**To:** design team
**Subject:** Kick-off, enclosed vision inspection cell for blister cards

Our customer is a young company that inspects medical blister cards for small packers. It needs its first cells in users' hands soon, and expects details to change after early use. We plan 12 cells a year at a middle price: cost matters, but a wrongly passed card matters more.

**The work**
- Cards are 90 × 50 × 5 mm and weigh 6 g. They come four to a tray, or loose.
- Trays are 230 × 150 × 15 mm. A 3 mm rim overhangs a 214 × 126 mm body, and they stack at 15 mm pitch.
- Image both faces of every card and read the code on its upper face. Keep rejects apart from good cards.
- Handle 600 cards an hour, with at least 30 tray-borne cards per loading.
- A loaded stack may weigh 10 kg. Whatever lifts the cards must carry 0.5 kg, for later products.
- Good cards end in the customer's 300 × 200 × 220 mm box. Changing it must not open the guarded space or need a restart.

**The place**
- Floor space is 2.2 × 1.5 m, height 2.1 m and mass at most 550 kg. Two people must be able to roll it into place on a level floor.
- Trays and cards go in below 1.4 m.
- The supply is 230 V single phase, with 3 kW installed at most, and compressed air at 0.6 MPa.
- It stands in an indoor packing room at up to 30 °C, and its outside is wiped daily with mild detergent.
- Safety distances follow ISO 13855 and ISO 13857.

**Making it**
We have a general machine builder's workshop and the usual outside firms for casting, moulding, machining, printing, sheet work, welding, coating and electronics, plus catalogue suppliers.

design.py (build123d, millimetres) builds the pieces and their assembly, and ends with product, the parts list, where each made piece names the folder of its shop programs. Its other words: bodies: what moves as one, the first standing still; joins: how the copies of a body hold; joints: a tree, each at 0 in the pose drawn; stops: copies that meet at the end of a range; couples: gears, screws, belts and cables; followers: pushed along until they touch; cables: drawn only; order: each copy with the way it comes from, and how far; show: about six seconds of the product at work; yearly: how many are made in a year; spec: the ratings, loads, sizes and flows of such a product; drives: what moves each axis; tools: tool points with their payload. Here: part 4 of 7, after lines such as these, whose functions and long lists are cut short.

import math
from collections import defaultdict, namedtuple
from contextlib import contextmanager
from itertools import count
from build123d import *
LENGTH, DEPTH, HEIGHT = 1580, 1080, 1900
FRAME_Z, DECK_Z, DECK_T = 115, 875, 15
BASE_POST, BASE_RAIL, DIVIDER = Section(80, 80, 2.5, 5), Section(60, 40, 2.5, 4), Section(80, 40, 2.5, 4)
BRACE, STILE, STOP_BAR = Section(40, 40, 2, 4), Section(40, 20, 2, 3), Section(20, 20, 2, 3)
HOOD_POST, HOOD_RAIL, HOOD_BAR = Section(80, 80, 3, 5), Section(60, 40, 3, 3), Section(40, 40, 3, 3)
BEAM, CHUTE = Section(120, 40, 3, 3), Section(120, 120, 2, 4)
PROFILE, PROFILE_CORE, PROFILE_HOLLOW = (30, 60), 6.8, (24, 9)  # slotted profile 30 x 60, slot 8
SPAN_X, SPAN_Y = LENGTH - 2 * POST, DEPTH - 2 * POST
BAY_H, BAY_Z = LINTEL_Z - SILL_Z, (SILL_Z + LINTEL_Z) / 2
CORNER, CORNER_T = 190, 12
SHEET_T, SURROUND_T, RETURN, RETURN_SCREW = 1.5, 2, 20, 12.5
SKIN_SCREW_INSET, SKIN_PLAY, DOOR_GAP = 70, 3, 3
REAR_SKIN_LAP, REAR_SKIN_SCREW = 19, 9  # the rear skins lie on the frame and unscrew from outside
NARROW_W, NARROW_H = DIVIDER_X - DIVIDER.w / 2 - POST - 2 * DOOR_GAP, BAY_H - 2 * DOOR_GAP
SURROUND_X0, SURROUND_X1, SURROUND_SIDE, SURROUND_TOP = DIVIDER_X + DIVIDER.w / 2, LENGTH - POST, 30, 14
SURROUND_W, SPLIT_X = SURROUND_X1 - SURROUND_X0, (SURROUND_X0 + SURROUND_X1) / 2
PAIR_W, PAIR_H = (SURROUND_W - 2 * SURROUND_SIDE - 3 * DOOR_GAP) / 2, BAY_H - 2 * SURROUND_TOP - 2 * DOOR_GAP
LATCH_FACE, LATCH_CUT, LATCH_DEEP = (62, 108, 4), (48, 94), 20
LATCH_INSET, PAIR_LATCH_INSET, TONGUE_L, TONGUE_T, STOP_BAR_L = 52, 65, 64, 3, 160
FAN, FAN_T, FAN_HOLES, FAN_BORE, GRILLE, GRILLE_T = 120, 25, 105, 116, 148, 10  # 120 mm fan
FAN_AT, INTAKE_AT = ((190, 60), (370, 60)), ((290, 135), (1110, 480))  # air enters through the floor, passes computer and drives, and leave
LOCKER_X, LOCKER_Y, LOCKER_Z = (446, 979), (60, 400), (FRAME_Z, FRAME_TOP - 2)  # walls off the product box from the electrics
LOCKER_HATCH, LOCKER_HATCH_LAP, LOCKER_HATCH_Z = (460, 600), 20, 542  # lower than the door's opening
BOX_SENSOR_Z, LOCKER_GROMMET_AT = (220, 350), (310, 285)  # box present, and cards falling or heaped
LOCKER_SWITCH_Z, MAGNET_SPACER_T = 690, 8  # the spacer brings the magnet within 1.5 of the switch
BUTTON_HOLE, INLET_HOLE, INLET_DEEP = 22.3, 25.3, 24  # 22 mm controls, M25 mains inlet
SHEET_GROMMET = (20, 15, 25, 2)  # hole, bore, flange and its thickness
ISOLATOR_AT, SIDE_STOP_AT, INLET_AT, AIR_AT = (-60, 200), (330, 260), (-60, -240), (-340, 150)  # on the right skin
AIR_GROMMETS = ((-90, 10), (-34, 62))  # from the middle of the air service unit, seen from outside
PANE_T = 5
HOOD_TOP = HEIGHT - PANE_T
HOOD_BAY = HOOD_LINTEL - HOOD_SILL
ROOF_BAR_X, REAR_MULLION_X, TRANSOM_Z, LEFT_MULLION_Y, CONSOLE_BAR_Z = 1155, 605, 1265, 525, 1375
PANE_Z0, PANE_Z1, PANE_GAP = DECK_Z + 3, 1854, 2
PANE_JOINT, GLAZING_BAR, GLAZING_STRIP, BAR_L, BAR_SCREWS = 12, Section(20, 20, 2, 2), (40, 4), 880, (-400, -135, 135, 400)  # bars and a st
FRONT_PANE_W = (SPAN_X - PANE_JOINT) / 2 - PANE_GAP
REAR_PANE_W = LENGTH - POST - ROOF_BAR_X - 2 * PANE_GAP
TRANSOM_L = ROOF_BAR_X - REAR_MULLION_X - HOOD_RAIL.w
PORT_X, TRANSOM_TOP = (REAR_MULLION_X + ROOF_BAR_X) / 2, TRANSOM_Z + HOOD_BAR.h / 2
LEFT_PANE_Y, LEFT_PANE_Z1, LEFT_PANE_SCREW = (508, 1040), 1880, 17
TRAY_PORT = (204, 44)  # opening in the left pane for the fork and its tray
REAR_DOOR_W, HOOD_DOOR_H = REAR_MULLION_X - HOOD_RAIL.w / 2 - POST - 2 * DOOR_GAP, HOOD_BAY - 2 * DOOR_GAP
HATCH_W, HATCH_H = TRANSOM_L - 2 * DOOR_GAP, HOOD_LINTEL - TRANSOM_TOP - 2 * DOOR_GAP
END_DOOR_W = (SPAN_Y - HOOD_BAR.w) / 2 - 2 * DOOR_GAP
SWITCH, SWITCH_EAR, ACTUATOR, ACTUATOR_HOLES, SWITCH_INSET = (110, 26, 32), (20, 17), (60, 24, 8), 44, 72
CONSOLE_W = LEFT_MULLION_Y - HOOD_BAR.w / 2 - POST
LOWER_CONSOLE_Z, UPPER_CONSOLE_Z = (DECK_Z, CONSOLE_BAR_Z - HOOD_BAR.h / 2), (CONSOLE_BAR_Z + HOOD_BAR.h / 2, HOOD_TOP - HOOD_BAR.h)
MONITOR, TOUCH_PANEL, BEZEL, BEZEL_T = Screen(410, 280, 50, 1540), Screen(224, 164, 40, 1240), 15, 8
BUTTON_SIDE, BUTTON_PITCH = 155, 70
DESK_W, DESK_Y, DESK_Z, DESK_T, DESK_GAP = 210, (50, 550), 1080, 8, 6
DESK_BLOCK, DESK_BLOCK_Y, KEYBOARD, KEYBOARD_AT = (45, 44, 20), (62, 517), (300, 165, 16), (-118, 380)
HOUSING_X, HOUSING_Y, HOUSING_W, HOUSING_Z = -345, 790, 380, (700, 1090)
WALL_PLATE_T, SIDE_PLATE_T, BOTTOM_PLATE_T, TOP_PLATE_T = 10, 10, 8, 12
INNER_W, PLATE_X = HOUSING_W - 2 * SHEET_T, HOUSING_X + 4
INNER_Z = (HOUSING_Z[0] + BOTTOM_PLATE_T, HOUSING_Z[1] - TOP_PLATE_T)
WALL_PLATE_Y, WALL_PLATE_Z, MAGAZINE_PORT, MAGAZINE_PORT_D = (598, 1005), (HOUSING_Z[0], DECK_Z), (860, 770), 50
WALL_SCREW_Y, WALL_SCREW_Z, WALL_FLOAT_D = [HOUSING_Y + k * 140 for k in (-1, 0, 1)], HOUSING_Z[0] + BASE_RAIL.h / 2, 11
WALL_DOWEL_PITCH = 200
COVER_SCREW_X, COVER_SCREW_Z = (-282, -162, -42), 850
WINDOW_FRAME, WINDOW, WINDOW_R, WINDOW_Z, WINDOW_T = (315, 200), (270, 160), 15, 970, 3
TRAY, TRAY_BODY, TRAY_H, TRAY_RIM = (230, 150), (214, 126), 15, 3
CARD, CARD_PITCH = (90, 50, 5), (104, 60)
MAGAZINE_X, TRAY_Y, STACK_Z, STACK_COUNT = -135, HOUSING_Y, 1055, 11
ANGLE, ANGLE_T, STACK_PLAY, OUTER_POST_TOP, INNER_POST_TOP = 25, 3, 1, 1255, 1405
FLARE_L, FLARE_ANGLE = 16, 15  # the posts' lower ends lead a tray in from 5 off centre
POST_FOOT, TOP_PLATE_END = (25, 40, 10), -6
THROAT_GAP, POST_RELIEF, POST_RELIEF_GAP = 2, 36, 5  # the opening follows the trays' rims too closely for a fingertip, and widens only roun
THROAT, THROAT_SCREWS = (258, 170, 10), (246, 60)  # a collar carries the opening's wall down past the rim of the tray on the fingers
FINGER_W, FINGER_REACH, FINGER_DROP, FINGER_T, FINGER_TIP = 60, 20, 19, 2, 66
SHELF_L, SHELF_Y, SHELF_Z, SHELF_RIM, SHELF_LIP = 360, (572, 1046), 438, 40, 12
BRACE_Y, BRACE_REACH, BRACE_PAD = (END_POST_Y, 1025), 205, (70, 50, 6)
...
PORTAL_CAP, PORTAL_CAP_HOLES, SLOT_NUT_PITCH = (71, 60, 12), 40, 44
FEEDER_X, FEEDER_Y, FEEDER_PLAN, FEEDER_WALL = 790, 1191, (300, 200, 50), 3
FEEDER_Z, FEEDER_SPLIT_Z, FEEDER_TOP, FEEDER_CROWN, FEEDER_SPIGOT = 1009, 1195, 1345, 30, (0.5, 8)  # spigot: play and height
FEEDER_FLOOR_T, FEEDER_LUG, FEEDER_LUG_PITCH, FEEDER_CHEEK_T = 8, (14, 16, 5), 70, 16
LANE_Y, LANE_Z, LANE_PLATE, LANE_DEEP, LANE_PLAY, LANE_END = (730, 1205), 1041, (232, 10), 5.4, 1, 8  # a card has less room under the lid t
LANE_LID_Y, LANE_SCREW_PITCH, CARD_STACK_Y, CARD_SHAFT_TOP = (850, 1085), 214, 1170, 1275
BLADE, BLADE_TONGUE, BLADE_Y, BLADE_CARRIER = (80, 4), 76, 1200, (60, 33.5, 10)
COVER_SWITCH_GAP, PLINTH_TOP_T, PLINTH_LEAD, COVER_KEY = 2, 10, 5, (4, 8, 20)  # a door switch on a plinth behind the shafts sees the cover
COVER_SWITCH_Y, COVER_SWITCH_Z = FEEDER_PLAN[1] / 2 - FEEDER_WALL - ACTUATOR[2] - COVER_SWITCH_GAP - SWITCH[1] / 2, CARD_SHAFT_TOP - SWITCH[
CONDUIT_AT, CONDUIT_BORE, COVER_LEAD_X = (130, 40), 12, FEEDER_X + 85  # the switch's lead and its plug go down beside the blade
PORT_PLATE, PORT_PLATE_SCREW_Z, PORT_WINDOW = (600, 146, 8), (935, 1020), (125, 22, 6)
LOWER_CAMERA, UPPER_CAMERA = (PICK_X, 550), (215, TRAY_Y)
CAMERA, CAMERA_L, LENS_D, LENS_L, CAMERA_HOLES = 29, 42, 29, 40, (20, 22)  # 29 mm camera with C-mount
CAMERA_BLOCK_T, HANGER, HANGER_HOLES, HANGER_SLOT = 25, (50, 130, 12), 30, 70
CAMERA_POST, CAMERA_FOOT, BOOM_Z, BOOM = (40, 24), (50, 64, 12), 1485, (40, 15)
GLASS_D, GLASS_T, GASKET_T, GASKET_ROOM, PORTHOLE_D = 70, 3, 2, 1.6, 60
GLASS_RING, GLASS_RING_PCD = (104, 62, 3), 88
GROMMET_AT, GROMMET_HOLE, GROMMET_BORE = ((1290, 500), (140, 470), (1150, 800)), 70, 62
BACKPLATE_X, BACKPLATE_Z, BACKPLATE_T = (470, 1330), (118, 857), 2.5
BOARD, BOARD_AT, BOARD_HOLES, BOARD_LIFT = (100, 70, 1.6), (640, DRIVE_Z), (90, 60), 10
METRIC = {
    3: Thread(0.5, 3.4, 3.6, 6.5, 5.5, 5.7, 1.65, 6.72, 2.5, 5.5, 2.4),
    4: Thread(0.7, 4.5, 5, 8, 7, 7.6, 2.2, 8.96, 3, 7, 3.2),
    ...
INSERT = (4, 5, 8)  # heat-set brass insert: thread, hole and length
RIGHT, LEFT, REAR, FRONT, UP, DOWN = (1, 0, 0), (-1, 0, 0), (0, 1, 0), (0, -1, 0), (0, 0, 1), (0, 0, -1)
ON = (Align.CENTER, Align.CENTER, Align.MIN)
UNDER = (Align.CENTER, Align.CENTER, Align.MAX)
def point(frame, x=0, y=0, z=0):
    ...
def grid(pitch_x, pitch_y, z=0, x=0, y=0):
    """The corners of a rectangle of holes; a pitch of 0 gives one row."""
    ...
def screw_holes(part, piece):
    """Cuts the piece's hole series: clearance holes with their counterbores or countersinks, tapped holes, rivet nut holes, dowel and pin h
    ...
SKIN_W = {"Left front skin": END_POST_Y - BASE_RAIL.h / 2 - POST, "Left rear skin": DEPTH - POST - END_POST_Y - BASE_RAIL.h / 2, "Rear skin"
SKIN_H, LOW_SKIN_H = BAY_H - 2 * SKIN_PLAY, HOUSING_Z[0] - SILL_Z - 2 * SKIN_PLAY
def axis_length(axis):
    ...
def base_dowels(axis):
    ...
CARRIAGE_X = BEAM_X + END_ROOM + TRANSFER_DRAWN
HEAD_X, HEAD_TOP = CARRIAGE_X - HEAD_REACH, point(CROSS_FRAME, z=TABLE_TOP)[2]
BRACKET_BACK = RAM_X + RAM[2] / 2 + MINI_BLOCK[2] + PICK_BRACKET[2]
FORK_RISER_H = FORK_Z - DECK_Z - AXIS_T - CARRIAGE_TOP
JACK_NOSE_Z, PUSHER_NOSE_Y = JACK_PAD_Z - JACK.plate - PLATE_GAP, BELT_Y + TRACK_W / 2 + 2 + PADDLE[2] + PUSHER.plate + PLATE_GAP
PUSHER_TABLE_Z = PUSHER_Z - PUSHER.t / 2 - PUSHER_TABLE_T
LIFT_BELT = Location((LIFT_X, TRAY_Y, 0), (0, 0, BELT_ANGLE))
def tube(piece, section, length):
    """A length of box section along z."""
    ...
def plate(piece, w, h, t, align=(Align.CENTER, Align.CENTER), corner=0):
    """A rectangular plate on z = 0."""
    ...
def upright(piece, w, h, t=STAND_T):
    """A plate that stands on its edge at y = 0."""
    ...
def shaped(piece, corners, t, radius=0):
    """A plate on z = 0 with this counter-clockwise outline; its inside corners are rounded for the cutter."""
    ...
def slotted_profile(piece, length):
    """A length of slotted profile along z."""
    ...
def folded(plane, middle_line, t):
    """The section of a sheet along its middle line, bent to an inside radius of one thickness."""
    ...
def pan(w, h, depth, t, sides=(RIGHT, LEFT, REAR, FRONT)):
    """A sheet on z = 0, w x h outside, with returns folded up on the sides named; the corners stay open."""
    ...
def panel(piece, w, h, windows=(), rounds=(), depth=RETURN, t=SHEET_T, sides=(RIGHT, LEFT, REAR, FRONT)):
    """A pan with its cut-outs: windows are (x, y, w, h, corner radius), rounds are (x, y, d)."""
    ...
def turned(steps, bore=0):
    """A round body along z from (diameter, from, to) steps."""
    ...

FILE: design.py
def make_base_magazine_rail():
    return tube("Base magazine rail", BASE_RAIL, SKIN_W["Left rear skin"])


def make_base_divider():
    return tube("Base divider", DIVIDER, BAY_H)


def make_door_stile():
    return tube("Door stile", STILE, BAY_H)


def make_door_stop():
    return tube("Door stop", STOP_BAR, STOP_BAR_L)


def make_shelf_brace():
    length = BRACE_REACH * math.sqrt(2)
    with BuildPart() as part:
        with Locations((0, 0, -BRACE.w)):
            add(tube("Shelf brace", BRACE, length + 2 * BRACE.w))
        split(bisect_by=Plane((0, 0, 0), z_dir=(-1, 0, 1)))
        split(bisect_by=Plane((0, 0, length), z_dir=(-1, 0, -1)))
    return part.part


def make_brace_pad():
    return plate("Brace pad", *BRACE_PAD, corner=5)


def make_corner_plate():
    with BuildPart() as part:
        with BuildSketch() as outline:
            Rectangle(CORNER, CORNER, align=Align.MIN)
            fillet(outline.vertices(), BASE_POST.r)
        extrude(amount=CORNER_T)
        screw_holes(part, "Corner plate")
    return part.part


def make_cabinet_floor():
    with BuildPart() as part:
        with BuildSketch():
            Rectangle(LENGTH - 20, DEPTH - 20)
            with GridLocations(LENGTH, DEPTH, 2, 2):
                RectangleRounded(2 * CORNER + 2, 2 * CORNER + 2, BASE_POST.r, mode=Mode.SUBTRACT)
            with Locations(*[(x - LENGTH / 2, y - DEPTH / 2) for x, y in INTAKE_AT]):
                Circle(FAN_BORE / 2, mode=Mode.SUBTRACT)
        extrude(amount=SHEET_T)
        screw_holes(part, "Cabinet floor")
    return part.part


def make_left_front_skin():
    return panel("Left front skin", SKIN_W["Left front skin"] - 2 * SKIN_PLAY, SKIN_H)


def make_left_rear_skin():
    return panel("Left rear skin", SKIN_W["Left rear skin"] - 2 * SKIN_PLAY, LOW_SKIN_H)


def make_rear_skin():
    return plate("Rear skin", SKIN_W["Rear skin"], BAY_H + 2 * REAR_SKIN_LAP, SHEET_T, corner=3)


def make_right_skin():
    grommets = [(AIR_AT[0] - x, AIR_AT[1] + y, SHEET_GROMMET[0]) for x, y in AIR_GROMMETS]
    return panel("Right skin", SPAN_Y - 2 * SKIN_PLAY, SKIN_H, rounds=[(*ISOLATOR_AT, BUTTON_HOLE), (*SIDE_STOP_AT, BUTTON_HOLE), (*INLET_AT, INLET_HOLE), *grommets, *((*spot, FAN_BORE) for spot in FAN_AT)])


def locker_side(piece, rear, rounds=()):
    return panel(piece, LOCKER_Y[1] - LOCKER_Y[0], LOCKER_Z[1] - LOCKER_Z[0], rounds=rounds, sides=(FRONT, rear))


def make_locker_left_side():
    return locker_side("Locker left side", RIGHT)


def make_locker_right_side():
    y, z = LOCKER_GROMMET_AT
    return locker_side("Locker right side", LEFT, [(sum(LOCKER_Y) / 2 - y, z - sum(LOCKER_Z) / 2, SHEET_GROMMET[0])])


def make_locker_back():
    with BuildPart() as part:
        with BuildSketch():
            RectangleRounded(LOCKER_X[1] - LOCKER_X[0] - 8, LOCKER_Z[1] - LOCKER_Z[0] - 6, 3)
            with Locations((0, LOCKER_HATCH_Z - sum(LOCKER_Z) / 2)):
                RectangleRounded(*(v - 2 * LOCKER_HATCH_LAP for v in LOCKER_HATCH), 6, mode=Mode.SUBTRACT)
        extrude(amount=SHEET_T)
        screw_holes(part, "Locker back")
    return part.part


def make_locker_hatch():
    return plate("Locker hatch", *LOCKER_HATCH, SHEET_T, corner=3)


def make_door_surround():
    return panel("Door surround", SURROUND_W - 2 * SKIN_PLAY, SKIN_H, [(0, 0, SURROUND_W - 2 * SURROUND_SIDE, BAY_H - 2 * SURROUND_TOP, 2)], t=SURROUND_T)


def make_narrow_door():
    return panel("Narrow door", NARROW_W, NARROW_H, [(NARROW_W / 2 - LATCH_INSET, 0, *LATCH_CUT, 1)])


def paired_door(piece):
    return panel(piece, PAIR_W, PAIR_H, [(PAIR_W / 2 - PAIR_LATCH_INSET, 0, *LATCH_CUT, 1)])


def make_locker_door():
    return paired_door("Locker door")


def make_cabinet_door():
    return paired_door("Cabinet door")


def make_magnet_spacer():
    return plate("Magnet spacer", *ACTUATOR[:2], MAGNET_SPACER_T, corner=3)


def make_backplate():
    return plate("Backplate", BACKPLATE_X[1] - BACKPLATE_X[0], BACKPLATE_Z[1] - BACKPLATE_Z[0], BACKPLATE_T, corner=5)


def make_strobe_board():
    with BuildPart() as part:
        Box(*BOARD, align=ON)
        with GridLocations(*BOARD_HOLES, 2, 2):
            Hole(3.2 / 2)
    return part.part


def make_deck():
    with BuildPart() as part:
        with BuildSketch():
            RectangleRounded(LENGTH, DEPTH, BASE_POST.r, align=Align.MIN)
            with Locations(*GROMMET_AT):
                Circle(GROMMET_HOLE / 2, mode=Mode.SUBTRACT)
            with Locations(LOWER_CAMERA):
                Circle(PORTHOLE_D / 2, mode=Mode.SUBTRACT)
            with Locations((PUSH_X, CHUTE_Y)):
                RectangleRounded(CHUTE.w + 2, CHUTE.h + 2, 6, mode=Mode.SUBTRACT)
        extrude(amount=DECK_T)
        with Locations((*LOWER_CAMERA, DECK_T)):
            Hole(GLASS_D / 2 + 0.25, GLASS_T + GASKET_ROOM)
        screw_holes(part, "Deck")
    return part.part


# ---------------------------------------------------------------- made pieces: hood and console
def make_hood_front_left_post():
    return tube("Hood front left post", HOOD_POST, HOOD_TOP - DECK_Z)


def make_hood_front_right_post():
    return tube("Hood front right post", HOOD_POST, HOOD_TOP - DECK_Z)


def make_hood_rear_right_post():
    return tube("Hood rear right post", HOOD_POST, HOOD_TOP - DECK_Z)


def make_hood_rear_left_post():
    return tube("Hood rear left post", HOOD_POST, HOOD_TOP - DECK_Z)


def make_hood_front_sill():
    return tube("Hood front sill", HOOD_BAR, SPAN_X)


def make_hood_rear_sill():
    return tube("Hood rear sill", HOOD_BAR, SPAN_X)


def make_hood_right_sill():
    return tube("Hood right sill", HOOD_BAR, SPAN_Y)


def make_hood_front_head_rail():
    return tube("Hood front head rail", HOOD_RAIL, SPAN_X)


def make_hood_rear_head_rail():
    return tube("Hood rear head rail", HOOD_RAIL, SPAN_X)


def make_hood_right_head_rail():
    return tube("Hood right head rail", HOOD_RAIL, SPAN_Y)


def make_hood_left_head_rail():
    return tube("Hood left head rail", HOOD_BAR, SPAN_Y)


def make_hood_mullion():
    return tube("Hood mullion", HOOD_BAR, HOOD_BAY)


def make_hood_end_mullion():
    return tube("Hood end mullion", HOOD_BAR, HOOD_BAY)


def make_hood_rear_mullion():
    return tube("Hood rear mullion", HOOD_RAIL, HOOD_BAY)


def make_hood_hatch_post():
    return tube("Hood hatch post", HOOD_RAIL, HOOD_BAY)


def make_hood_transom():
    return tube("Hood transom", HOOD_BAR, TRANSOM_L)


def make_roof_bar():
    return tube("Roof bar", HOOD_RAIL, DEPTH - 2 * HOOD_BAR.w)


def make_hood_left_mullion():
    return tube("Hood left mullion", HOOD_BAR, HOOD_TOP - HOOD_BAR.h - DECK_Z)


def make_console_bar():
    return tube("Console bar", HOOD_BAR, CONSOLE_W)


def make_glazing_bar():
    return tube("Glazing bar", GLAZING_BAR, BAR_L)


def make_glazing_strip():
    return upright("Glazing strip", GLAZING_STRIP[0], BAR_L, GLAZING_STRIP[1])


def make_front_pane():
    return upright("Front pane", FRONT_PANE_W, PANE_Z1 - PANE_Z0, PANE_T)


def make_rear_pane():
    return upright("Rear pane", REAR_PANE_W, PANE_Z1 - PANE_Z0, PANE_T)


def make_left_pane():
    with BuildPart() as part:
        with BuildSketch():
            Rectangle(LEFT_PANE_Y[1] - LEFT_PANE_Y[0], LEFT_PANE_Z1 - PANE_Z0, align=(Align.CENTER, Align.MIN))
            with Locations((sum(LEFT_PANE_Y) / 2 - TRAY_Y, TRAY_Z - PANE_Z0)):
                RectangleRounded(*TRAY_PORT, 6, mode=Mode.SUBTRACT)
            with Locations((sum(LEFT_PANE_Y) / 2 - LEFT_PANE_Y[0], DESK_Z - DESK_T - DESK_BLOCK[1] / 2 - PANE_Z0)):  # clears the keyboard shelf's block
                RectangleRounded(2 * DESK_BLOCK[2] + 4, DESK_BLOCK[1] + 8, 5, mode=Mode.SUBTRACT)
        extrude(amount=PANE_T)
        screw_holes(part, "Left pane")
    return part.part


def make_left_roof_pane():
    return plate("Left roof pane", ROOF_BAR_X - PANE_GAP, DEPTH - PANE_GAP, PANE_T, corner=HOOD_POST.r)


def make_right_roof_pane():
    return plate("Right roof pane", LENGTH - ROOF_BAR_X - PANE_GAP, DEPTH - PANE_GAP, PANE_T, corner=HOOD_POST.r)


def make_rear_door():
    return plate("Rear door", REAR_DOOR_W, HOOD_DOOR_H, PANE_T, corner=3)


def make_rear_hatch():
    return plate("Rear hatch", HATCH_W, HATCH_H, PANE_T, corner=3)


def make_end_door_front():
    return plate("End door front", END_DOOR_W, HOOD_DOOR_H, PANE_T, corner=3)


def make_end_door_rear():
    return plate("End door rear", END_DOOR_W, HOOD_DOOR_H, PANE_T, corner=3)


def console_panel(piece, heights, screen, rounds=()):
    y = screen.z - sum(heights) / 2
    cut_out = (0, y, screen.w - 2 * BEZEL + 2, screen.h - 2 * BEZEL + 2, 1)
    return panel(piece, CONSOLE_W - 2 * SKIN_PLAY, heights[1] - heights[0] - 2 * SKIN_PLAY, [cut_out], [(u, y + v, BUTTON_HOLE) for u, v in rounds])


def make_lower_console_panel():
    return console_panel("Lower console panel", LOWER_CONSOLE_Z, TOUCH_PANEL, [(side * BUTTON_SIDE, row * BUTTON_PITCH) for side in (-1, 1) for row in (-1, 0, 1)])


def make_upper_console_panel():
    return console_panel("Upper console panel", UPPER_CONSOLE_Z, MONITOR)


def make_keyboard_shelf():
    return plate("Keyboard shelf", DESK_W, DESK_Y[1] - DESK_Y[0], DESK_T, corner=4)


def make_keyboard_shelf_block():
    return plate("Keyboard shelf block", *DESK_BLOCK, corner=2)


# ---------------------------------------------------------------- made pieces: magazine
MAGAZINE_L, MAGAZINE_MID = -WALL_PLATE_T - PLATE_X, (PLATE_X - WALL_PLATE_T) / 2


def make_magazine_wall_plate():
    mid_y, mid_z = sum(WALL_PLATE_Y) / 2, sum(WALL_PLATE_Z) / 2
    with BuildPart() as part:
        with BuildSketch():
            Rectangle(WALL_PLATE_Y[1] - WALL_PLATE_Y[0], WALL_PLATE_Z[1] - WALL_PLATE_Z[0])
            with Locations((mid_y - MAGAZINE_PORT[0], MAGAZINE_PORT[1] - mid_z)):
                Circle(MAGAZINE_PORT_D / 2, mode=Mode.SUBTRACT)
            with Locations(*[(mid_y - y, WALL_SCREW_Z - mid_z) for y in WALL_SCREW_Y]):
                Circle(WALL_FLOAT_D / 2, mode=Mode.SUBTRACT)
            with Locations((mid_y - HOUSING_Y - WALL_DOWEL_PITCH / 2, DECK_Z - DECK_T / 2 - mid_z)):
                SlotCenterToCenter(*DOWEL_SLOT, mode=Mode.SUBTRACT)
        extrude(amount=WALL_PLATE_T)
        screw_holes(part, "Magazine wall plate")
    return part.part


def make_magazine_side_plate():
    with BuildPart() as part:
        with BuildSketch():
            Rectangle(MAGAZINE_L, INNER_Z[1] - INNER_Z[0])
            for z0, z1 in ((INNER_Z[0] + 30, COVER_SCREW_Z - 20), (COVER_SCREW_Z + 20, INNER_Z[1] - 30)):  # lightening windows
                with Locations((18, (z0 + z1 - sum(INNER_Z)) / 2)):
                    RectangleRounded(MAGAZINE_L - 106, z1 - z0, 15, mode=Mode.SUBTRACT)
        extrude(amount=SIDE_PLATE_T)
        screw_holes(part, "Magazine side plate")
    return part.part


def make_magazine_bottom_plate():
    x, y, _ = point(LIFT_BELT, (BELT_CENTRES + BELT_TAKE_UP) / 2)
    with BuildPart() as part:
        with BuildSketch():
            Rectangle(MAGAZINE_L, INNER_W)
            with Locations((x - MAGAZINE_MID, y - HOUSING_Y)):  # window under the lift's belt
                RectangleRounded(BELT_CENTRES + BELT_TAKE_UP + BELT_ROOM, BELT_ROOM, 18, rotation=BELT_ANGLE, mode=Mode.SUBTRACT)
        extrude(amount=BOTTOM_PLATE_T)
        screw_holes(part, "Magazine bottom plate")
    return part.part


def stack_opening():
    with BuildSketch() as opening:
        Rectangle(*(v + 2 * THROAT_GAP for v in TRAY))
        with GridLocations(*(v + 2 * POST_RELIEF_GAP - POST_RELIEF for v in TRAY), 2, 2):
            RectangleRounded(POST_RELIEF, POST_RELIEF, 6)
    return opening.sketch


def make_throat_collar():
    """Leaves no ledge above the resting tray under which a rising rim could catch a finger."""
    opening = stack_opening()
    with BuildPart() as part:
        with BuildSketch():
            RectangleRounded(*THROAT[:2], 6)
            add(opening, mode=Mode.SUBTRACT)
        extrude(amount=THROAT[2])
        screw_holes(part, "Throat collar")
    return part.part


def make_magazine_top_plate():
    opening = stack_opening()
    with BuildPart() as part:
        with BuildSketch():
            with Locations((PLATE_X - MAGAZINE_MID, 0)):
                Rectangle(TOP_PLATE_END - PLATE_X, INNER_W, align=(Align.MIN, Align.CENTER))
            with Locations((MAGAZINE_X - MAGAZINE_MID, 0)):
                add(opening, mode=Mode.SUBTRACT)
        extrude(amount=TOP_PLATE_T)
        with Locations((LIFT_X - MAGAZINE_MID, 0, TOP_PLATE_T)):  # floating seat of bearing 6000, relieved for its inner ring
            Hole(LIFT_BEARING[1] / 2, LIFT_BEARING[2] + SEAT_FLOAT)
            Hole(LIFT_BEARING[1] / 2 - 2, LIFT_BEARING[2] + 1.5)
        screw_holes(part, "Magazine top plate")
    return part.part


def make_magazine_cover():
    window = (0, WINDOW_Z - sum(HOUSING_Z) / 2, WINDOW[0] + 4, WINDOW[1] + 4, WINDOW_R + 2)
    return panel("Magazine cover", HOUSING_W, HOUSING_Z[1] - HOUSING_Z[0], [window], depth=-HOUSING_X - WALL_PLATE_T, sides=(RIGHT, LEFT))


def make_window_frame():
    with BuildPart() as part:
        with BuildSketch():
            RectangleRounded(*WINDOW_FRAME, 3)
            RectangleRounded(*WINDOW, WINDOW_R, mode=Mode.SUBTRACT)
        extrude(amount=SURROUND_T)
        screw_holes(part, "Window frame")
    return part.part


def make_magazine_window():
    return plate("Magazine window", *WINDOW_FRAME, WINDOW_T, corner=3)


def stack_post(top):
    """An angle folded from sheet, along y; below y = 0 each leg ends in a tab that is bent outward."""
    t, flare = ANGLE_T, math.radians(FLARE_ANGLE)
    knee = -1.5 * t * math.tan(flare / 2)
    tab = [(t, t / 2), (knee, t / 2), (knee - FLARE_L * math.cos(flare), t / 2 - FLARE_L * math.sin(flare))]
    with BuildPart() as part:
        extrude(folded(Plane.XZ, [(ANGLE, t / 2), (t / 2, t / 2), (t / 2, ANGLE)], t), amount=top - STACK_Z, dir=REAR)
        for plane, leg in ((Plane.YZ.offset(2 * t), RIGHT), (Plane.YX.offset(-2 * t), UP)):
            extrude(folded(plane, tab, t), amount=ANGLE - 2 * t, dir=leg)
    return part.part


def make_outer_stack_post():
    return stack_post(OUTER_POST_TOP)


def make_inner_stack_post():
    return stack_post(INNER_POST_TOP)


def make_stack_post_foot():
    return plate("Stack post foot", *POST_FOOT)


def make_support_finger():
    t = FINGER_T
    with BuildPart() as part:
        extrude(folded(Plane.YZ, [(-FINGER_DROP, t / 2), (-t / 2, t / 2), (-t / 2, FINGER_REACH)], t), amount=FINGER_W / 2, both=True)
        screw_holes(part, "Support finger")
    return part.part


def make_lift_platform():
    half = BUSH_FLANGE / 2 + 3
    with BuildPart() as part:
        with BuildSketch() as outline:
            Rectangle(2 * half, 2 * (LIFT_SHAFT_Y + half))
            Rectangle(MAGAZINE_X - LIFT_X + 90, TONGUE_W, align=(Align.MIN, Align.CENTER))
            Rectangle(SENSOR[0], LIFT_ARM, align=(Align.CENTER, Align.MAX))  # arm that passes the sensors
            fillet(outline.vertices(), 6)
            Circle(NUT_SEAT_D / 2, mode=Mode.SUBTRACT)
            with GridLocations(0, 2 * LIFT_SHAFT_Y, 1, 2):
                Circle(LIFT_SHAFT_D / 2 + 1, mode=Mode.SUBTRACT)
        extrude(amount=LIFT_PLATE_T)
        screw_holes(part, "Lift platform")
    return part.part


def make_lift_bridge():
    with BuildPart() as part:
        with BuildSketch():
            with Locations((sum(BRIDGE_X) / 2, 0)):
                RectangleRounded(BRIDGE_X[1] - BRIDGE_X[0], BELT_CASE_W, 12)
            Circle(FK_BODY / 2, mode=Mode.SUBTRACT)
        extrude(amount=BRIDGE_T)
        screw_holes(part, "Lift bridge")
    return part.part


def make_lift_motor_plate():
    with BuildPart() as part:
        with BuildSketch():
            RectangleRounded(MOTOR_PLATE, MOTOR_PLATE, 8)
            Circle(SERVO_PILOT / 2, mode=Mode.SUBTRACT)
            with GridLocations(*MOTOR_PLATE_SCREWS[:2], 2, 2):  # slots that tension the belt
                SlotCenterToCenter(BELT_TAKE_UP, METRIC[4].clear, mode=Mode.SUBTRACT)
        extrude(amount=MOTOR_PLATE_T)
        screw_holes(part, "Lift motor plate")
    return part.part


def make_lift_belt_case():
    """Carries the bridge and the motor plate, and walls the belt in."""
    length = BELT_CENTRES + MOTOR_PLATE / 2 - BRIDGE_X[0]
    with BuildPart() as part:
        with BuildSketch():
            with Locations((BRIDGE_X[0] + length / 2, 0)):
                RectangleRounded(length, BELT_CASE_W, 12)
            with Locations(((BELT_CENTRES + BELT_TAKE_UP) / 2, 0)):
                SlotCenterToCenter(BELT_CENTRES + BELT_TAKE_UP, BELT_ROOM, mode=Mode.SUBTRACT)
        extrude(amount=BRIDGE_Z - INNER_Z[0])
        screw_holes(part, "Lift belt case")
    return part.part


def make_lift_belt_cover():
    return plate("Lift belt cover", *BELT_COVER, corner=12)


def make_tray_shelf():
    """A pan whose three free rims are turned in at the top."""
    width, t = SHELF_Y[1] - SHELF_Y[0], SHEET_T
    with BuildPart() as part:
        add(pan(SHELF_L, width, SHELF_RIM - 2 * t, t))
        short = width - 2 * (SHELF_RIM + SHELF_LIP)  # the outer lip stops short of the corners to clear the punch
        for side, across, along in ((LEFT, SHELF_L, short), (FRONT, width, SHELF_L - 4 * t), (REAR, width, SHELF_L - 4 * t)):
            plane, rim, top = Plane((0, 0, 0), x_dir=side, z_dir=Vector(side).cross(Vector(UP))), (across - t) / 2, SHELF_RIM - t / 2
            extrude(folded(plane, [(rim, top - 3 * t), (rim, top), (across / 2 - SHELF_LIP, top)], t), amount=along / 2, both=True)
        screw_holes(part, "Tray shelf")
    return part.part


# ---------------------------------------------------------------- made pieces: screw axes and gantry
def base_strips(axis):
    """The three strips that are milled down beside the ribs: (y of the middle, width)."""
    inner, outer = SUPPORT_W / 2 + 0.05, axis.rails[-1] - RAIL_W / 2
    return [(0, 2 * inner), *((side * (outer + axis.width / 8), axis.width / 4) for side in (-1, 1))]


def axis_base(axis):
    with BuildPart() as part:
        with BuildSketch():
            Rectangle(axis_length(axis), axis.width, align=(Align.MIN, Align.CENTER))
            with Locations(base_dowels(axis)[-1][:2]):
                SlotCenterToCenter(*DOWEL_SLOT, mode=Mode.SUBTRACT)
        extrude(amount=AXIS_T + RIB_H)
        with BuildSketch(Plane.XY.offset(AXIS_T)):
            for y, width in base_strips(axis):
                with Locations((0, y)):
                    Rectangle(axis_length(axis), width, align=(Align.MIN, Align.CENTER))
        extrude(amount=RIB_H, mode=Mode.SUBTRACT)
        screw_holes(part, f"{axis.label} base")
    return part.part


def make_shuttle_base():
    return axis_base(SHUTTLE)


def make_transfer_base():
    return axis_base(TRANSFER)


def make_cross_base():
    return axis_base(CROSS)


def end_plate(piece, top, pilot=0, width=AXIS_W):
    with BuildPart() as part:
        with BuildSketch() as outline:
            with Locations((0, -AXIS_T)):
                Rectangle(width, top + AXIS_T, align=(Align.CENTER, Align.MIN))
            fillet(outline.vertices().group_by(Axis.Y)[-1], 5)
            if pilot:
                with Locations((0, SCREW_Z)):
                    Circle(pilot / 2, mode=Mode.SUBTRACT)
            if pilot == SERVO_PILOT:  # a motor's plate is dowelled
                with Locations((BASE_SCREW[0], -AXIS_T / 2)):
                    SlotCenterToCenter(*DOWEL_SLOT, mode=Mode.SUBTRACT)
        extrude(amount=END_PLATE_T)
        screw_holes(part, piece)
    return part.part


def make_idle_end_plate():
    return end_plate("Idle end plate", CARRIAGE_Z)


def make_motor_plate():
    return end_plate("Motor plate", CARRIAGE_TOP, SERVO_PILOT)


def make_module_end_plate():
    return end_plate("Module end plate", MODULE_H - TOP_COVER[1], 0, MODULE_W)


def make_cross_end_plate():
    return end_plate("Cross end plate", MODULE_H - TOP_COVER[1], SERVO_PILOT, MODULE_W)


def make_transfer_end_plate():
    return end_plate("Transfer end plate", MODULE_H - TOP_COVER[1], LOCK_NUT_BORE, MODULE_W)


def top_cover(axis):
    return upright(f"{axis.label} top cover", TOP_COVER[0], axis_length(axis) + 2 * END_PLATE_T, TOP_COVER[1])


def make_transfer_top_cover():
    return top_cover(TRANSFER)


def make_cross_top_cover():
    return top_cover(CROSS)


def side_cover(axis, kind):
    return panel(f"{axis.label} {kind} cover", axis_length(axis) - 1, MODULE_H + AXIS_T, depth=SIDE_COVER_LIP, sides=(REAR,))


def make_transfer_side_cover():
    return side_cover(TRANSFER, "side")


def make_transfer_sensor_cover():
    return side_cover(TRANSFER, "sensor")


def make_cross_side_cover():
    return side_cover(CROSS, "side")


def make_cross_sensor_cover():
    return side_cover(CROSS, "sensor")

def make_slider_plate():
    return plate("Slider plate", CARRIAGE_L, SLIDER_W, CARRIAGE_T, corner=5)


def make_saddle_bar():
    return upright("Saddle bar", SADDLE, CARRIAGE_L, SADDLE)


def table(piece, reach):
    with BuildPart() as part:
        with BuildSketch():
            with Locations((0, -TABLE_Y)):
                RectangleRounded(CARRIAGE_L, reach + TABLE_Y, 5, align=(Align.CENTER, Align.MIN))
        extrude(amount=CARRIAGE_T)
        screw_holes(part, piece)
    return part.part


def make_transfer_table():
    return table("Transfer table", TABLE_Y)


def make_module_sensor_flag():
    return plate("Module sensor flag", *MODULE_FLAG, corner=2)


def make_drive_case():
    with BuildPart() as part:
        with BuildSketch():
            with Locations((0, sum(DRIVE_CASE_Z) / 2)):
                RectangleRounded(DRIVE_CASE_W, DRIVE_CASE_Z[1] - DRIVE_CASE_Z[0], 8)
            with Locations((0, SCREW_Z)):
                Circle(LOCK_NUT_BORE / 2, mode=Mode.SUBTRACT)
        extrude(amount=DRIVE_CASE_T)
        with BuildSketch(Plane.XY.offset(DRIVE_CASE_FLOOR)):  # room for belt and pulleys
            with Locations((0, SCREW_Z + (DRIVE_CENTRES + BELT_TAKE_UP) / 2)):
                RectangleRounded(BELT_ROOM, DRIVE_CENTRES + BELT_TAKE_UP + BELT_ROOM, 12)
        extrude(amount=DRIVE_CASE_T, mode=Mode.SUBTRACT)
        screw_holes(part, "Drive case")
    return part.part


def drive_lid(piece, bore, slots=False):
    with BuildPart() as part:
        with BuildSketch():
            RectangleRounded(DRIVE_CASE_W, DRIVE_LID_H - BELT_TAKE_UP, 8)
            Circle(bore / 2, mode=Mode.SUBTRACT)
            if slots:  # they tension the belt
                with GridLocations(*DRIVE_LID_SCREWS, 2, 2):
                    SlotCenterToCenter(2 * BELT_TAKE_UP, METRIC[4].clear, rotation=90, mode=Mode.SUBTRACT)
        extrude(amount=MOTOR_PLATE_T)
        screw_holes(part, piece)
    return part.part


def make_drive_motor_plate():
    return drive_lid("Drive motor plate", SERVO_PILOT, slots=True)


def make_brake_plate():
    return drive_lid("Brake plate", SCREW_D)


def make_air_set_plate():
    return plate("Air set plate", *AIR_SET_PLATE, corner=5)


def make_nut_housing():
    with BuildPart() as part:
        with BuildSketch():
            RectangleRounded(*NUT_HOUSING[:2], 1)
            Circle(NUT_SEAT_D / 2, mode=Mode.SUBTRACT)
        extrude(amount=NUT_HOUSING[2])
        screw_holes(part, "Nut housing")
    return part.part


def make_block_riser():
    return plate("Block riser", CARRIAGE_L, BLOCK[1], CARRIAGE_Z - BLOCK[2])


def make_carriage_plate():
    return plate("Carriage plate", CARRIAGE_L, CARRIAGE_W, CARRIAGE_T, corner=5)


def make_cross_carriage():
    return table("Cross carriage", CARRIAGE_X - BRACKET_BACK)


def make_sensor_flag():
    return plate("Sensor flag", *FLAG, corner=2)


def cable_trough(label):
    t = SHEET_T
    with BuildPart() as part:
        section = folded(Plane.YZ, [(t / 2, TROUGH_H), (t / 2, t / 2), (TROUGH_W[label] - t / 2, t / 2), (TROUGH_W[label] - t / 2, TROUGH_LIP)], t)
        extrude(section, amount=TROUGH_L[label] / 2, both=True)
        screw_holes(part, f"{label} cable trough")
    return part.part


def make_transfer_cable_trough():
    return cable_trough("Transfer")


def make_cross_cable_trough():
    return cable_trough("Cross")


def make_transfer_beam():
    return tube("Transfer beam", BEAM, BEAM_END - BEAM_X - BEAM_SETBACK)


def make_beam_clamp_plate():
    """Spreads the preload of two M8 over the column's whole top, at 10 MPa on the beam's wall."""
    with BuildPart() as part:
        with BuildSketch():
            RectangleRounded(*BEAM_CLAMP[:2], 5)
            Circle(BEAM_CLAMP_BORE / 2, mode=Mode.SUBTRACT)  # clears the column's dowel
        extrude(amount=BEAM_CLAMP[2])
        screw_holes(part, "Beam clamp plate")
    return part.part


def make_beam_column():
    return upright("Beam column", COLUMN[0], BEAM_Z - DECK_Z - COLUMN_FOOT[2], COLUMN[1])


def make_column_foot():
    with BuildPart() as part:
        with BuildSketch():
            RectangleRounded(*COLUMN_FOOT[:2], 6)
            with Locations((COLUMN_FOOT_HOLES[0] / 2, 0)):
                SlotCenterToCenter(*DOWEL_SLOT, mode=Mode.SUBTRACT)
            with Locations((0, COLUMN_DOWEL_PITCH / 2)):
                SlotCenterToCenter(*DOWEL_SLOT, rotation=90, mode=Mode.SUBTRACT)
        extrude(amount=COLUMN_FOOT[2])
        screw_holes(part, "Column foot")
    return part.part


def make_pick_bracket():
    w, h, t = PICK_BRACKET
    with BuildPart() as part:
        with BuildSketch():
            RectangleRounded(w, h, 3)
            with Locations((PICK_DOWEL_PITCH / 2, HEAD_TOP - CARRIAGE_T / 2 - PICK_BRACKET_Z - h / 2)):
                SlotCenterToCenter(*DOWEL_SLOT, mode=Mode.SUBTRACT)
        extrude(amount=t)
        screw_holes(part, "Pick bracket")
    return part.part


def make_pick_gusset():
    w, h, t = GUSSET
    return shaped("Pick gusset", [(0, 0), (w, 0), (w, GUSSET_TOE), (GUSSET_TOP, h), (0, h)], t)


def make_pick_spacer():
    return plate("Pick spacer", PICK.w, PICK.length, PICK_SPACER_T, corner=2)


def make_pick_ram():
    (w, h, t), (head, head_h) = RAM, RAM_HEAD
    side = [(w / 2, 0), (w / 2, h - head_h), (head / 2, h - head_h), (head / 2, h)]
    return shaped("Pick ram", side + [(-x, y) for x, y in side[::-1]], t, 3.5)


def make_vacuum_plate():
    with BuildPart() as part:
        with BuildSketch() as outline:
            Rectangle(*VACUUM_PLATE[:2])
            with GridLocations(VACUUM_PLATE[0], 0, 2, 1):
                Rectangle(90, 36, mode=Mode.SUBTRACT)
            fillet(outline.vertices(), 6)
        extrude(amount=VACUUM_PLATE[2])
        screw_holes(part, "Vacuum plate")
    return part.part


# ---------------------------------------------------------------- made pieces: stations on the deck
def make_stand_foot():
    return plate("Stand foot", *STAND_FOOT, corner=5)


def make_jack_stand():
    return upright("Jack stand", JACK_STAND_W, JACK_NOSE_Z - STAND_Z)


def make_jack_pad():
    """Its two flanges pass between the tray and the fork's tines and lift the nest by its ledges."""
    return panel("Jack pad", *JACK_PAD[:2], depth=JACK_PAD[2], t=JACK_PAD_T, sides=(REAR, FRONT))


def make_fork_riser():
    return plate("Fork riser", 2 * BASE_SCREW[0] + FORK_RISER_T, FORK_RISER_H, FORK_RISER_T)


def make_shuttle_fork():
    near, far = SHUTTLE_Y - TRAY_Y - FORK_RISER_T / 2, SHUTTLE_Y - TRAY_Y + BASE_SCREW[1] + FORK_RISER_T / 2
    inner, outer = TINE_Y
    tip, root, heel = *TINE_X, FORK_REACH + BASE_SCREW[0] + FORK_RISER_T / 2
    with BuildPart() as part:
        with BuildSketch() as outline:
            back = [(root + FORK_ROOT, -outer), (heel, near), (heel, far), (root + FORK_ROOT, far), (root, outer)]
            Polygon((tip, -outer), *back, (tip, outer), (tip, inner), (root, inner), (root, -inner), (tip, -inner), align=None)
            fillet(outline.vertices(), 8)
            with GridLocations(0, 2 * GUIDE_PIN_Y, 1, 2):
                Circle(GUIDE_PIN[0] / 2 + 0.1, mode=Mode.SUBTRACT)
        extrude(amount=FORK_T)
        screw_holes(part, "Shuttle fork")
    return part.part


def make_tray_nest():
    """Slides into the 12 mm gap between the rims of two stacked trays, and carries the upper one by its rim."""
    tip, slot_end, heel = NEST_X
    with BuildPart() as part:
        with BuildSketch() as outline:
            with Locations((tip, 0)):
                Rectangle(heel - tip, 2 * TINE_Y[1], align=(Align.MIN, Align.CENTER))
                Rectangle(slot_end - tip, NEST_SLOT, align=(Align.MIN, Align.CENTER), mode=Mode.SUBTRACT)
            fillet(outline.vertices(), 5.5)
        extrude(amount=NEST_T)
        with BuildSketch(Plane.XY.offset(NEST_T)):
            RectangleRounded(*NEST_POCKET)
        extrude(amount=-POCKET_DEEP, mode=Mode.SUBTRACT)
        with BuildSketch(Plane.XY.offset(NEST_T - POCKET_LEAD)):  # lead-in
            RectangleRounded(*NEST_POCKET)
        extrude(amount=POCKET_LEAD, taper=-45, mode=Mode.SUBTRACT)
        screw_holes(part, "Tray nest")
    return part.part


def make_locator_stand():
    return upright("Locator stand", LOCATOR_STAND_W, LOCATOR_Z - STAND_Z)


def make_locating_plate():
    with BuildPart() as part:
        with BuildSketch():
            with Locations((0, sum(LOCATOR_Y) / 2)):
                RectangleRounded(LOCATOR_W, LOCATOR_Y[1] - LOCATOR_Y[0], 8)
            RectangleRounded(*LOCATOR_WINDOW, 6, mode=Mode.SUBTRACT)
        extrude(amount=LOCATOR_T)
        screw_holes(part, "Locating plate")
    return part.part


def make_track_leg():
    return upright("Track leg", TRACK_W, TRACK_LEG_TOP - STAND_Z)


def make_track_base():
    return plate("Track base", TRACK_BASE_X[1] - TRACK_BASE_X[0], TRACK_OUTER, TRACK_BASE_T, corner=5)


def make_track_post():
    return slotted_profile("Track post", TRACK_LEG_TOP - TRACK_SADDLE[2] - TRACK_BASE_TOP)


def make_track_saddle():
    return plate("Track saddle", *TRACK_SADDLE)


def make_track_knee():
    (w, h, t), (foot, foot_h) = KNEE, KNEE_FOOT
    return shaped("Track knee", [(0, 0), (0, h), (-w, h), (-w, h - KNEE_ARM), (-foot, foot_h), (-foot, 0)], t, 8)


def make_gate_stand():
    return upright("Gate stand", GATE.w, GATE_NOSE_Z - TRACK_BASE_TOP)


def make_gate_yoke():
    return plate("Gate yoke", *GATE_YOKE, corner=3)


def make_gate_arm():
    return upright("Gate arm", GATE_ARM, GATE_BAR_Z[0] - GATE_ARM_Z, GATE_ARM)


def make_gate_blade():
    under, top = (z - BELT_Z - 1 for z in GATE_BAR_Z)
    side = [(GATE_BLADE_W / 2, 0), (GATE_BLADE_W / 2, under), ((GATE_ARM_PITCH + GATE_ARM) / 2, under), ((GATE_ARM_PITCH + GATE_ARM) / 2, top)]
    return shaped("Gate blade", side + [(-x, y) for x, y in side[::-1]], GATE_ARM, 6)


def make_light_bracket():
    reach, height, t = LIGHT_BRACKET
    neck = reach - LIGHT_BRACKET_NECK
    return shaped("Light bracket", [(0, 0), (reach, 0), (reach, height), (neck, height), (neck, LIGHT_BRACKET_FOOT), (0, LIGHT_BRACKET_FOOT)], t, 6)


def make_light_roof():
    return plate("Light roof", *LIGHT_ROOF, corner=4)


def make_track_side():
    with BuildPart() as part:
        with BuildSketch():
            with Locations((0, sum(TRACK_SIDE_Z) / 2 - ROLLER_Z)):
                RectangleRounded(ROLLER_SPAN + 2 * TRACK_OVER, TRACK_SIDE_Z[1] - TRACK_SIDE_Z[0], 4)
            with GridLocations(ROLLER_SPAN, 0, 2, 1):
                SlotCenterToCenter(TAKE_UP, ROLLER_SLOT, mode=Mode.SUBTRACT)
        extrude(amount=TRACK_SIDE_T)
        screw_holes(part, "Track side")
    return part.part


def make_belt_bed():
    return plate("Belt bed", ROLLER_SPAN - 2 * BED_INSET, TRACK_W, BED_T)


def make_bearing_block():
    with BuildPart() as part:
        with BuildSketch():
            with Locations((sum(BEARING_BLOCK_X) / 2, 0)):
                RectangleRounded(BEARING_BLOCK_X[1] - BEARING_BLOCK_X[0], BEARING_BLOCK_H, 4)
            Circle(ROLLER_BEARING[1] / 2 - 2, mode=Mode.SUBTRACT)
            with Locations(*grid(0, 2 * BEARING_SCREW[1], 0, BEARING_SCREW[0])):  # slots that tension the belt
                SlotCenterToCenter(TAKE_UP, METRIC[5].clear, mode=Mode.SUBTRACT)
        extrude(amount=BEARING_BLOCK_T)
        with Locations((0, 0, BEARING_BLOCK_T)):  # seat of bearing 6001
            Hole(ROLLER_BEARING[1] / 2, ROLLER_BEARING[2] + SEAT_FLOAT)
        screw_holes(part, "Bearing block")
    return part.part


def roller_steps(stub):
    """(diameter, from, to): stub for the gear motor, journals for bearings 6001 (m5), shoulders and drum."""
    drum, shoulder = TRACK_W / 2 - 1, TRACK_W / 2 + TRACK_SIDE_T
    end = shoulder + ROLLER_BEARING[2] + 2
    return [(ROLLER_BEARING[0] - 0.02, -end, end + stub), (ROLLER_BEARING[0] + 0.01, -end, end), (ROLLER_SHOULDER_D, -shoulder, shoulder), (ROLLER_D, -drum, drum)]


def roller(piece, stub):
    with BuildPart() as part:
        add(turned(roller_steps(stub)[not stub:]))
        rims = part.edges().filter_by(GeomType.CIRCLE)
        chamfer([*rims.group_by(SortBy.RADIUS)[-1], rims.sort_by(Axis.Z)[0], rims.sort_by(Axis.Z)[-1]], 0.5)
        screw_holes(part, piece)
    return part.part


def make_idler_roller():
    return roller("Idler roller", 0)


def make_drive_roller():
    return roller("Drive roller", DRIVE_STUB)


def make_sensor_upright():
    return upright("Sensor upright", UPRIGHT_W, UPRIGHT_TOP - STAND_Z)


def make_sensor_plate():
    return plate("Sensor plate", *EYE_PLATE, corner=3)


def make_head_clamp():
    with BuildPart() as part:
        with BuildSketch():
            RectangleRounded(*HEAD_CLAMP[:2], 3)
        extrude(amount=HEAD_CLAMP[2])
        with Locations((0, 0, HEAD_CLAMP[2])):  # shallower than the upright is thick, so that the screws squeeze it
            Box(HEAD_GROOVE_W, HEAD_CLAMP[1], STAND_T - HEAD_CLAMP_GAP, align=UNDER, mode=Mode.SUBTRACT)
        screw_holes(part, "Head clamp")
    return part.part


def make_pusher_stand():
    return upright("Pusher stand", PUSHER.w, PUSHER_TABLE_Z - STAND_Z)


def make_pusher_table():
    return plate("Pusher table", PUSHER.w, PUSHER.length, PUSHER_TABLE_T, corner=4)


def make_pusher_paddle():
    return plate("Pusher paddle", *PADDLE, corner=2)


def make_outfeed_chute():
    return tube("Outfeed chute", CHUTE, CHUTE_Z[1] - CHUTE_Z[0])


def make_chute_tab():
    return plate("Chute tab", *CHUTE_TAB)


def make_chute_guard():
    return panel("Chute guard", CHUTE.w + 2 * GUARD_T, GUARD_Z[1] - GUARD_Z[0], depth=GUARD_DEEP, t=GUARD_T, sides=(RIGHT, LEFT))


def make_belt_stop():
    """Bridges the belt with a gap of 1 just past the pusher, and squares each card up before the paddle."""
    with BuildPart() as part:
        Box(*BELT_STOP, align=ON)
        with Locations((0, 0, BELT_STOP[2])):
            Box(TRACK_W, BELT_STOP[1], BELT_STOP_NOTCH, align=UNDER, mode=Mode.SUBTRACT)
        screw_holes(part, "Belt stop")
    return part.part


def make_belt_fence():
    return upright("Belt fence", TRACK_SIDE_T, FENCE_X[1] - FENCE_X[0], FENCE_H)


def sensor_bracket(piece, size):
    return panel(piece, *size[:2], depth=size[2], t=BRACKET_T, sides=(FRONT,))


def make_stop_sensor_bracket():
    return sensor_bracket("Stop sensor bracket", STOP_BRACKET)


def make_bin_sensor_bracket():
    return sensor_bracket("Bin sensor bracket", BIN_BRACKET)


def make_bin_stand():
    t, (w, depth, h) = SHEET_T, BIN_STAND
    half = [((w - t) / 2, t / 2), ((w - t) / 2, h - t / 2), (w / 2 + BIN_STAND_FOOT, h - t / 2)]
    with BuildPart() as part:
        extrude(folded(Plane.XZ, [(-x, z) for x, z in half[::-1]] + half, t), amount=depth / 2, both=True)
        with BuildSketch():
            room = 2 * FUNNEL_WALL + 1
            RectangleRounded(BIN_PITCH + FUNNEL_MOUTH[0] + room, FUNNEL_MOUTH[1] + room, FUNNEL_R)
        extrude(amount=t, mode=Mode.SUBTRACT)
        screw_holes(part, "Bin stand")
    return part.part


def make_funnel():
    with BuildPart() as part:
        with BuildSketch():
            RectangleRounded(*FUNNEL_RIM[:2], FUNNEL_R)
            RectangleRounded(*FUNNEL_MOUTH, FUNNEL_R - FUNNEL_WALL, mode=Mode.SUBTRACT)
        extrude(amount=FUNNEL_RIM[2])
        for wall, mode in ((FUNNEL_WALL, Mode.ADD), (0, Mode.SUBTRACT)):
            for z, size, r in ((0, FUNNEL_MOUTH, FUNNEL_R - FUNNEL_WALL), (-FUNNEL_H, FUNNEL_OUTLET, FUNNEL_OUTLET_R)):
                with BuildSketch(Plane.XY.offset(z)):
                    RectangleRounded(*(v + 2 * wall for v in size), r + wall)
            loft(ruled=True, mode=mode)
        with BuildSketch(Plane.YZ.offset(FUNNEL_RIB_X)):
            slope = math.degrees(math.atan2(2 * FUNNEL_H, FUNNEL_MOUTH[1] - FUNNEL_OUTLET[1]))
            Trapezoid(FUNNEL_MOUTH[1] + FUNNEL_WALL, FUNNEL_RIB[1], slope, rotation=180, align=(Align.CENTER, Align.MIN))
        extrude(amount=FUNNEL_RIB[0] / 2, both=True)
    return part.part


def make_collecting_bin():
    return panel("Collecting bin", *BIN[:2], depth=BIN[2], t=BIN_T)


# ---------------------------------------------------------------- made pieces: card feeder
def make_port_plate():
    w, h, t = PORT_PLATE
    with BuildPart() as part:
        with BuildSketch():
            RectangleRounded(w, h, 5)
            with Locations((FEEDER_X - PORT_X + (PORT_WINDOW[0] - FEEDER.w) / 2, FEEDER_Z + FEEDER.t / 2 - LANE_Z + h / 2)):  # for the cylinder's rods and lines
                RectangleRounded(*PORT_WINDOW, mode=Mode.SUBTRACT)
        extrude(amount=t)
        screw_holes(part, "Port plate")
    return part.part


def make_feeder_floor():
    return plate("Feeder floor", FEEDER_PLAN[0] + 2 * FEEDER_LUG[0], FEEDER_PLAN[1], FEEDER_FLOOR_T, corner=FEEDER_PLAN[2])


def make_feeder_cheek():
    return upright("Feeder cheek", FEEDER_CHEEK_T, LANE_Y[1] - DEPTH - PORT_PLATE[2], LANE_Z - FEEDER_Z)


def lane_recesses():
    """(x, y, width, length, corner radius, depth): each lane runs out at the rear."""
    length = LANE_Y[1] - LANE_Y[0]
    return [(x, LANE_END + length / 2, CARD[0] + LANE_PLAY, length, 4.5, LANE_DEEP) for x, _, _ in grid(CARD_PITCH[0], 0)]


def make_feeder_lanes():
    with BuildPart() as part:
        with BuildSketch():
            RectangleRounded(LANE_PLATE[0], LANE_Y[1] - LANE_Y[0], 5, align=(Align.CENTER, Align.MIN))
        extrude(amount=LANE_PLATE[1])
        with BuildSketch(Plane.XY.offset(LANE_PLATE[1])):
            for x, y, *size, _ in lane_recesses():
                with Locations((x, y)):
                    RectangleRounded(*size)
        extrude(amount=-LANE_DEEP, mode=Mode.SUBTRACT)
        screw_holes(part, "Feeder lanes")
    return part.part


def make_lane_lid():
    """Keeps the cards of a row from riding up on each other."""
    return plate("Lane lid", LANE_PLATE[0], LANE_LID_Y[1] - LANE_LID_Y[0], SHEET_T, corner=5)


def make_feeder_blade():
    """Two tongues, which also carry the stacks while they are forward."""
    (length, t), bridge = BLADE, BLADE[0] - BLADE_CARRIER[2]
    inner, outer = (CARD_PITCH[0] - BLADE_TONGUE) / 2, (CARD_PITCH[0] + BLADE_TONGUE) / 2
    side = [(inner, bridge), (inner, 0), (outer, 0), (outer, length)]
    return shaped("Feeder blade", side + [(-x, y) for x, y in side[::-1]], t, 6)


def make_blade_carrier():
    return plate("Blade carrier", *BLADE_CARRIER)


def feeder_plan(inset):
    w, depth, r = FEEDER_PLAN
    with BuildSketch() as plan:
        RectangleRounded(w - 2 * inset, depth - 2 * inset, r - inset)
    return plan.sketch


def make_feeder_base():
    """A shell over cylinder and blade. Its top carries the spigot for the cover and two shafts, which end one card above the lanes.
    The switch's plinth stands flush with the spigot and leads the cover down, so that the magnet can't strike the switch."""
    wall, top, (play, spigot) = FEEDER_WALL, FEEDER_SPLIT_Z - FEEDER_Z, FEEDER_SPIGOT
    foot, shafts = LANE_Z + LANE_PLATE[1] + 1 - FEEDER_Z, grid(CARD_PITCH[0], 0, y=CARD_STACK_Y - FEEDER_Y)
    near, far, plinth = COVER_SWITCH_Y - SWITCH[1] / 2, FEEDER_PLAN[1] / 2 - wall - play, COVER_SWITCH_Z - FEEDER_Z
    with BuildPart() as part:
        extrude(feeder_plan(0), amount=top)
        extrude(feeder_plan(wall + play), amount=top + spigot)
        extrude(feeder_plan(wall), amount=top - wall, mode=Mode.SUBTRACT)
        extrude(feeder_plan(2 * wall + play), amount=top + spigot - wall, mode=Mode.SUBTRACT)
        for room, mode in ((LANE_PLAY + wall, Mode.ADD), (LANE_PLAY, Mode.SUBTRACT)):
            with BuildSketch(Plane.XY.offset(foot)):
                with Locations(*shafts):
                    RectangleRounded(CARD[0] + 2 * room, CARD[1] + 2 * room, room + 2)
            extrude(amount=CARD_SHAFT_TOP - FEEDER_Z - foot, mode=mode)
        with Locations((0, (near + far) / 2, top + spigot - wall)):  # the hollow plinth
            height = plinth - top - spigot + wall
            Box(SWITCH[0], far - near, height, align=ON)
            Box(SWITCH[0] - 2 * wall, far - near - 2 * wall, height - PLINTH_TOP_T, align=ON, mode=Mode.SUBTRACT)
        chamfer(part.edges().filter_by(Axis.X).filter_by_position(Axis.Z, plinth - 1, plinth + 1).sort_by(Axis.Y)[-1], PLINTH_LEAD)
        with Locations(*grid(SWITCH[0] - SWITCH_EAR[0], 0, plinth, y=COVER_SWITCH_Y)):
            Hole(INSERT[1] / 2, PLINTH_TOP_T)
        with Locations((*CONDUIT_AT, LANE_Z - FEEDER_Z)):  # the conduit ends below the blade
            for r, mode in ((CONDUIT_BORE / 2 + wall, Mode.ADD), (CONDUIT_BORE / 2, Mode.SUBTRACT)):
                Cylinder(r, FEEDER_SPLIT_Z + spigot - LANE_Z, align=ON, mode=mode)
        with Locations((0, -FEEDER_PLAN[1] / 2, 0)):  # the lanes leave here
            Box(LANE_PLATE[0] + 2, 20, foot + SHEET_T, align=ON, mode=Mode.SUBTRACT)
        with GridLocations(FEEDER_PLAN[0] + FEEDER_LUG[0], FEEDER_LUG_PITCH, 2, 2):
            Box(*FEEDER_LUG, align=ON)
        screw_holes(part, "Feeder base")
    return part.part


def make_feeder_cover():
    """A round-topped hood over the two stacks; it lifts off for loading, which stops the machine."""
    with BuildPart() as part:
        for inset, mode in ((0, Mode.ADD), (FEEDER_WALL, Mode.SUBTRACT)):
            with BuildPart(mode=mode) as body:
                extrude(feeder_plan(inset), amount=FEEDER_TOP - FEEDER_SPLIT_Z - inset)
                fillet(body.edges().group_by(Axis.Z)[-1], FEEDER_CROWN - inset)
        with Locations((0, FEEDER_WALL + (COVER_KEY[1] - FEEDER_PLAN[1]) / 2, FEEDER_SPIGOT[1] + FEEDER_WALL)):  # back to front, this rib lands on the plinth
            Box(*COVER_KEY, align=ON)
        screw_holes(part, "Feeder cover")
    return part.part


# ---------------------------------------------------------------- made pieces: camera mounts
def make_camera_hanger():
    with BuildPart() as part:
        with BuildSketch():
            Rectangle(*HANGER[:2], align=(Align.CENTER, Align.MIN))
            with Locations(*grid(CAMERA_HOLES[0], 0, 0, 0, HANGER[1] / 2)):  # slots that set the working distance
                SlotCenterToCenter(HANGER_SLOT, 4, rotation=90, mode=Mode.SUBTRACT)
        extrude(amount=HANGER[2])
        screw_holes(part, "Camera hanger")
    return part.part


def make_camera_block():
    return plate("Camera block", CAMERA, CAMERA_HOLES[1] + 10, CAMERA_BLOCK_T, corner=2)


def make_camera_rail():
    return slotted_profile("Camera rail", PORTAL_Y[1] - PORTAL_Y[0])

def make_rail_stand():
    (left, right), (low, high) = PORTAL_STAND_X, PORTAL_TAPER
    top = PORTAL_Z - PORTAL_CAP[2] - DECK_Z - PORTAL_FOOT[2]
    return shaped("Rail stand", [(left, 0), (right, 0), (right, top), (PORTAL_NECK_X, top), (PORTAL_NECK_X, high), (left, low)], STAND_T, 20)


def make_rail_stand_foot():
    return plate("Rail stand foot", *PORTAL_FOOT, corner=5)


def make_rail_stand_cap():
    return plate("Rail stand cap", *PORTAL_CAP, corner=3)


def make_camera_foot():
    return plate("Camera foot", *CAMERA_FOOT, corner=4)


def make_camera_post():
    return upright("Camera post", CAMERA_POST[0], BOOM_Z - PORTAL_Z - PROFILE[1] - CAMERA_FOOT[2], CAMERA_POST[1])


def make_camera_boom():
    return plate("Camera boom", PORTAL_X - UPPER_CAMERA[0] + (HANGER[0] + CAMERA_POST[0]) / 2, *BOOM, (Align.MIN, Align.CENTER), 4)


def make_window_ring():
    with BuildPart() as part:
        with BuildSketch():
            Circle(GLASS_RING[0] / 2)
            Circle(GLASS_RING[1] / 2, mode=Mode.SUBTRACT)
        extrude(amount=GLASS_RING[2])
        screw_holes(part, "Window ring")
    return part.part
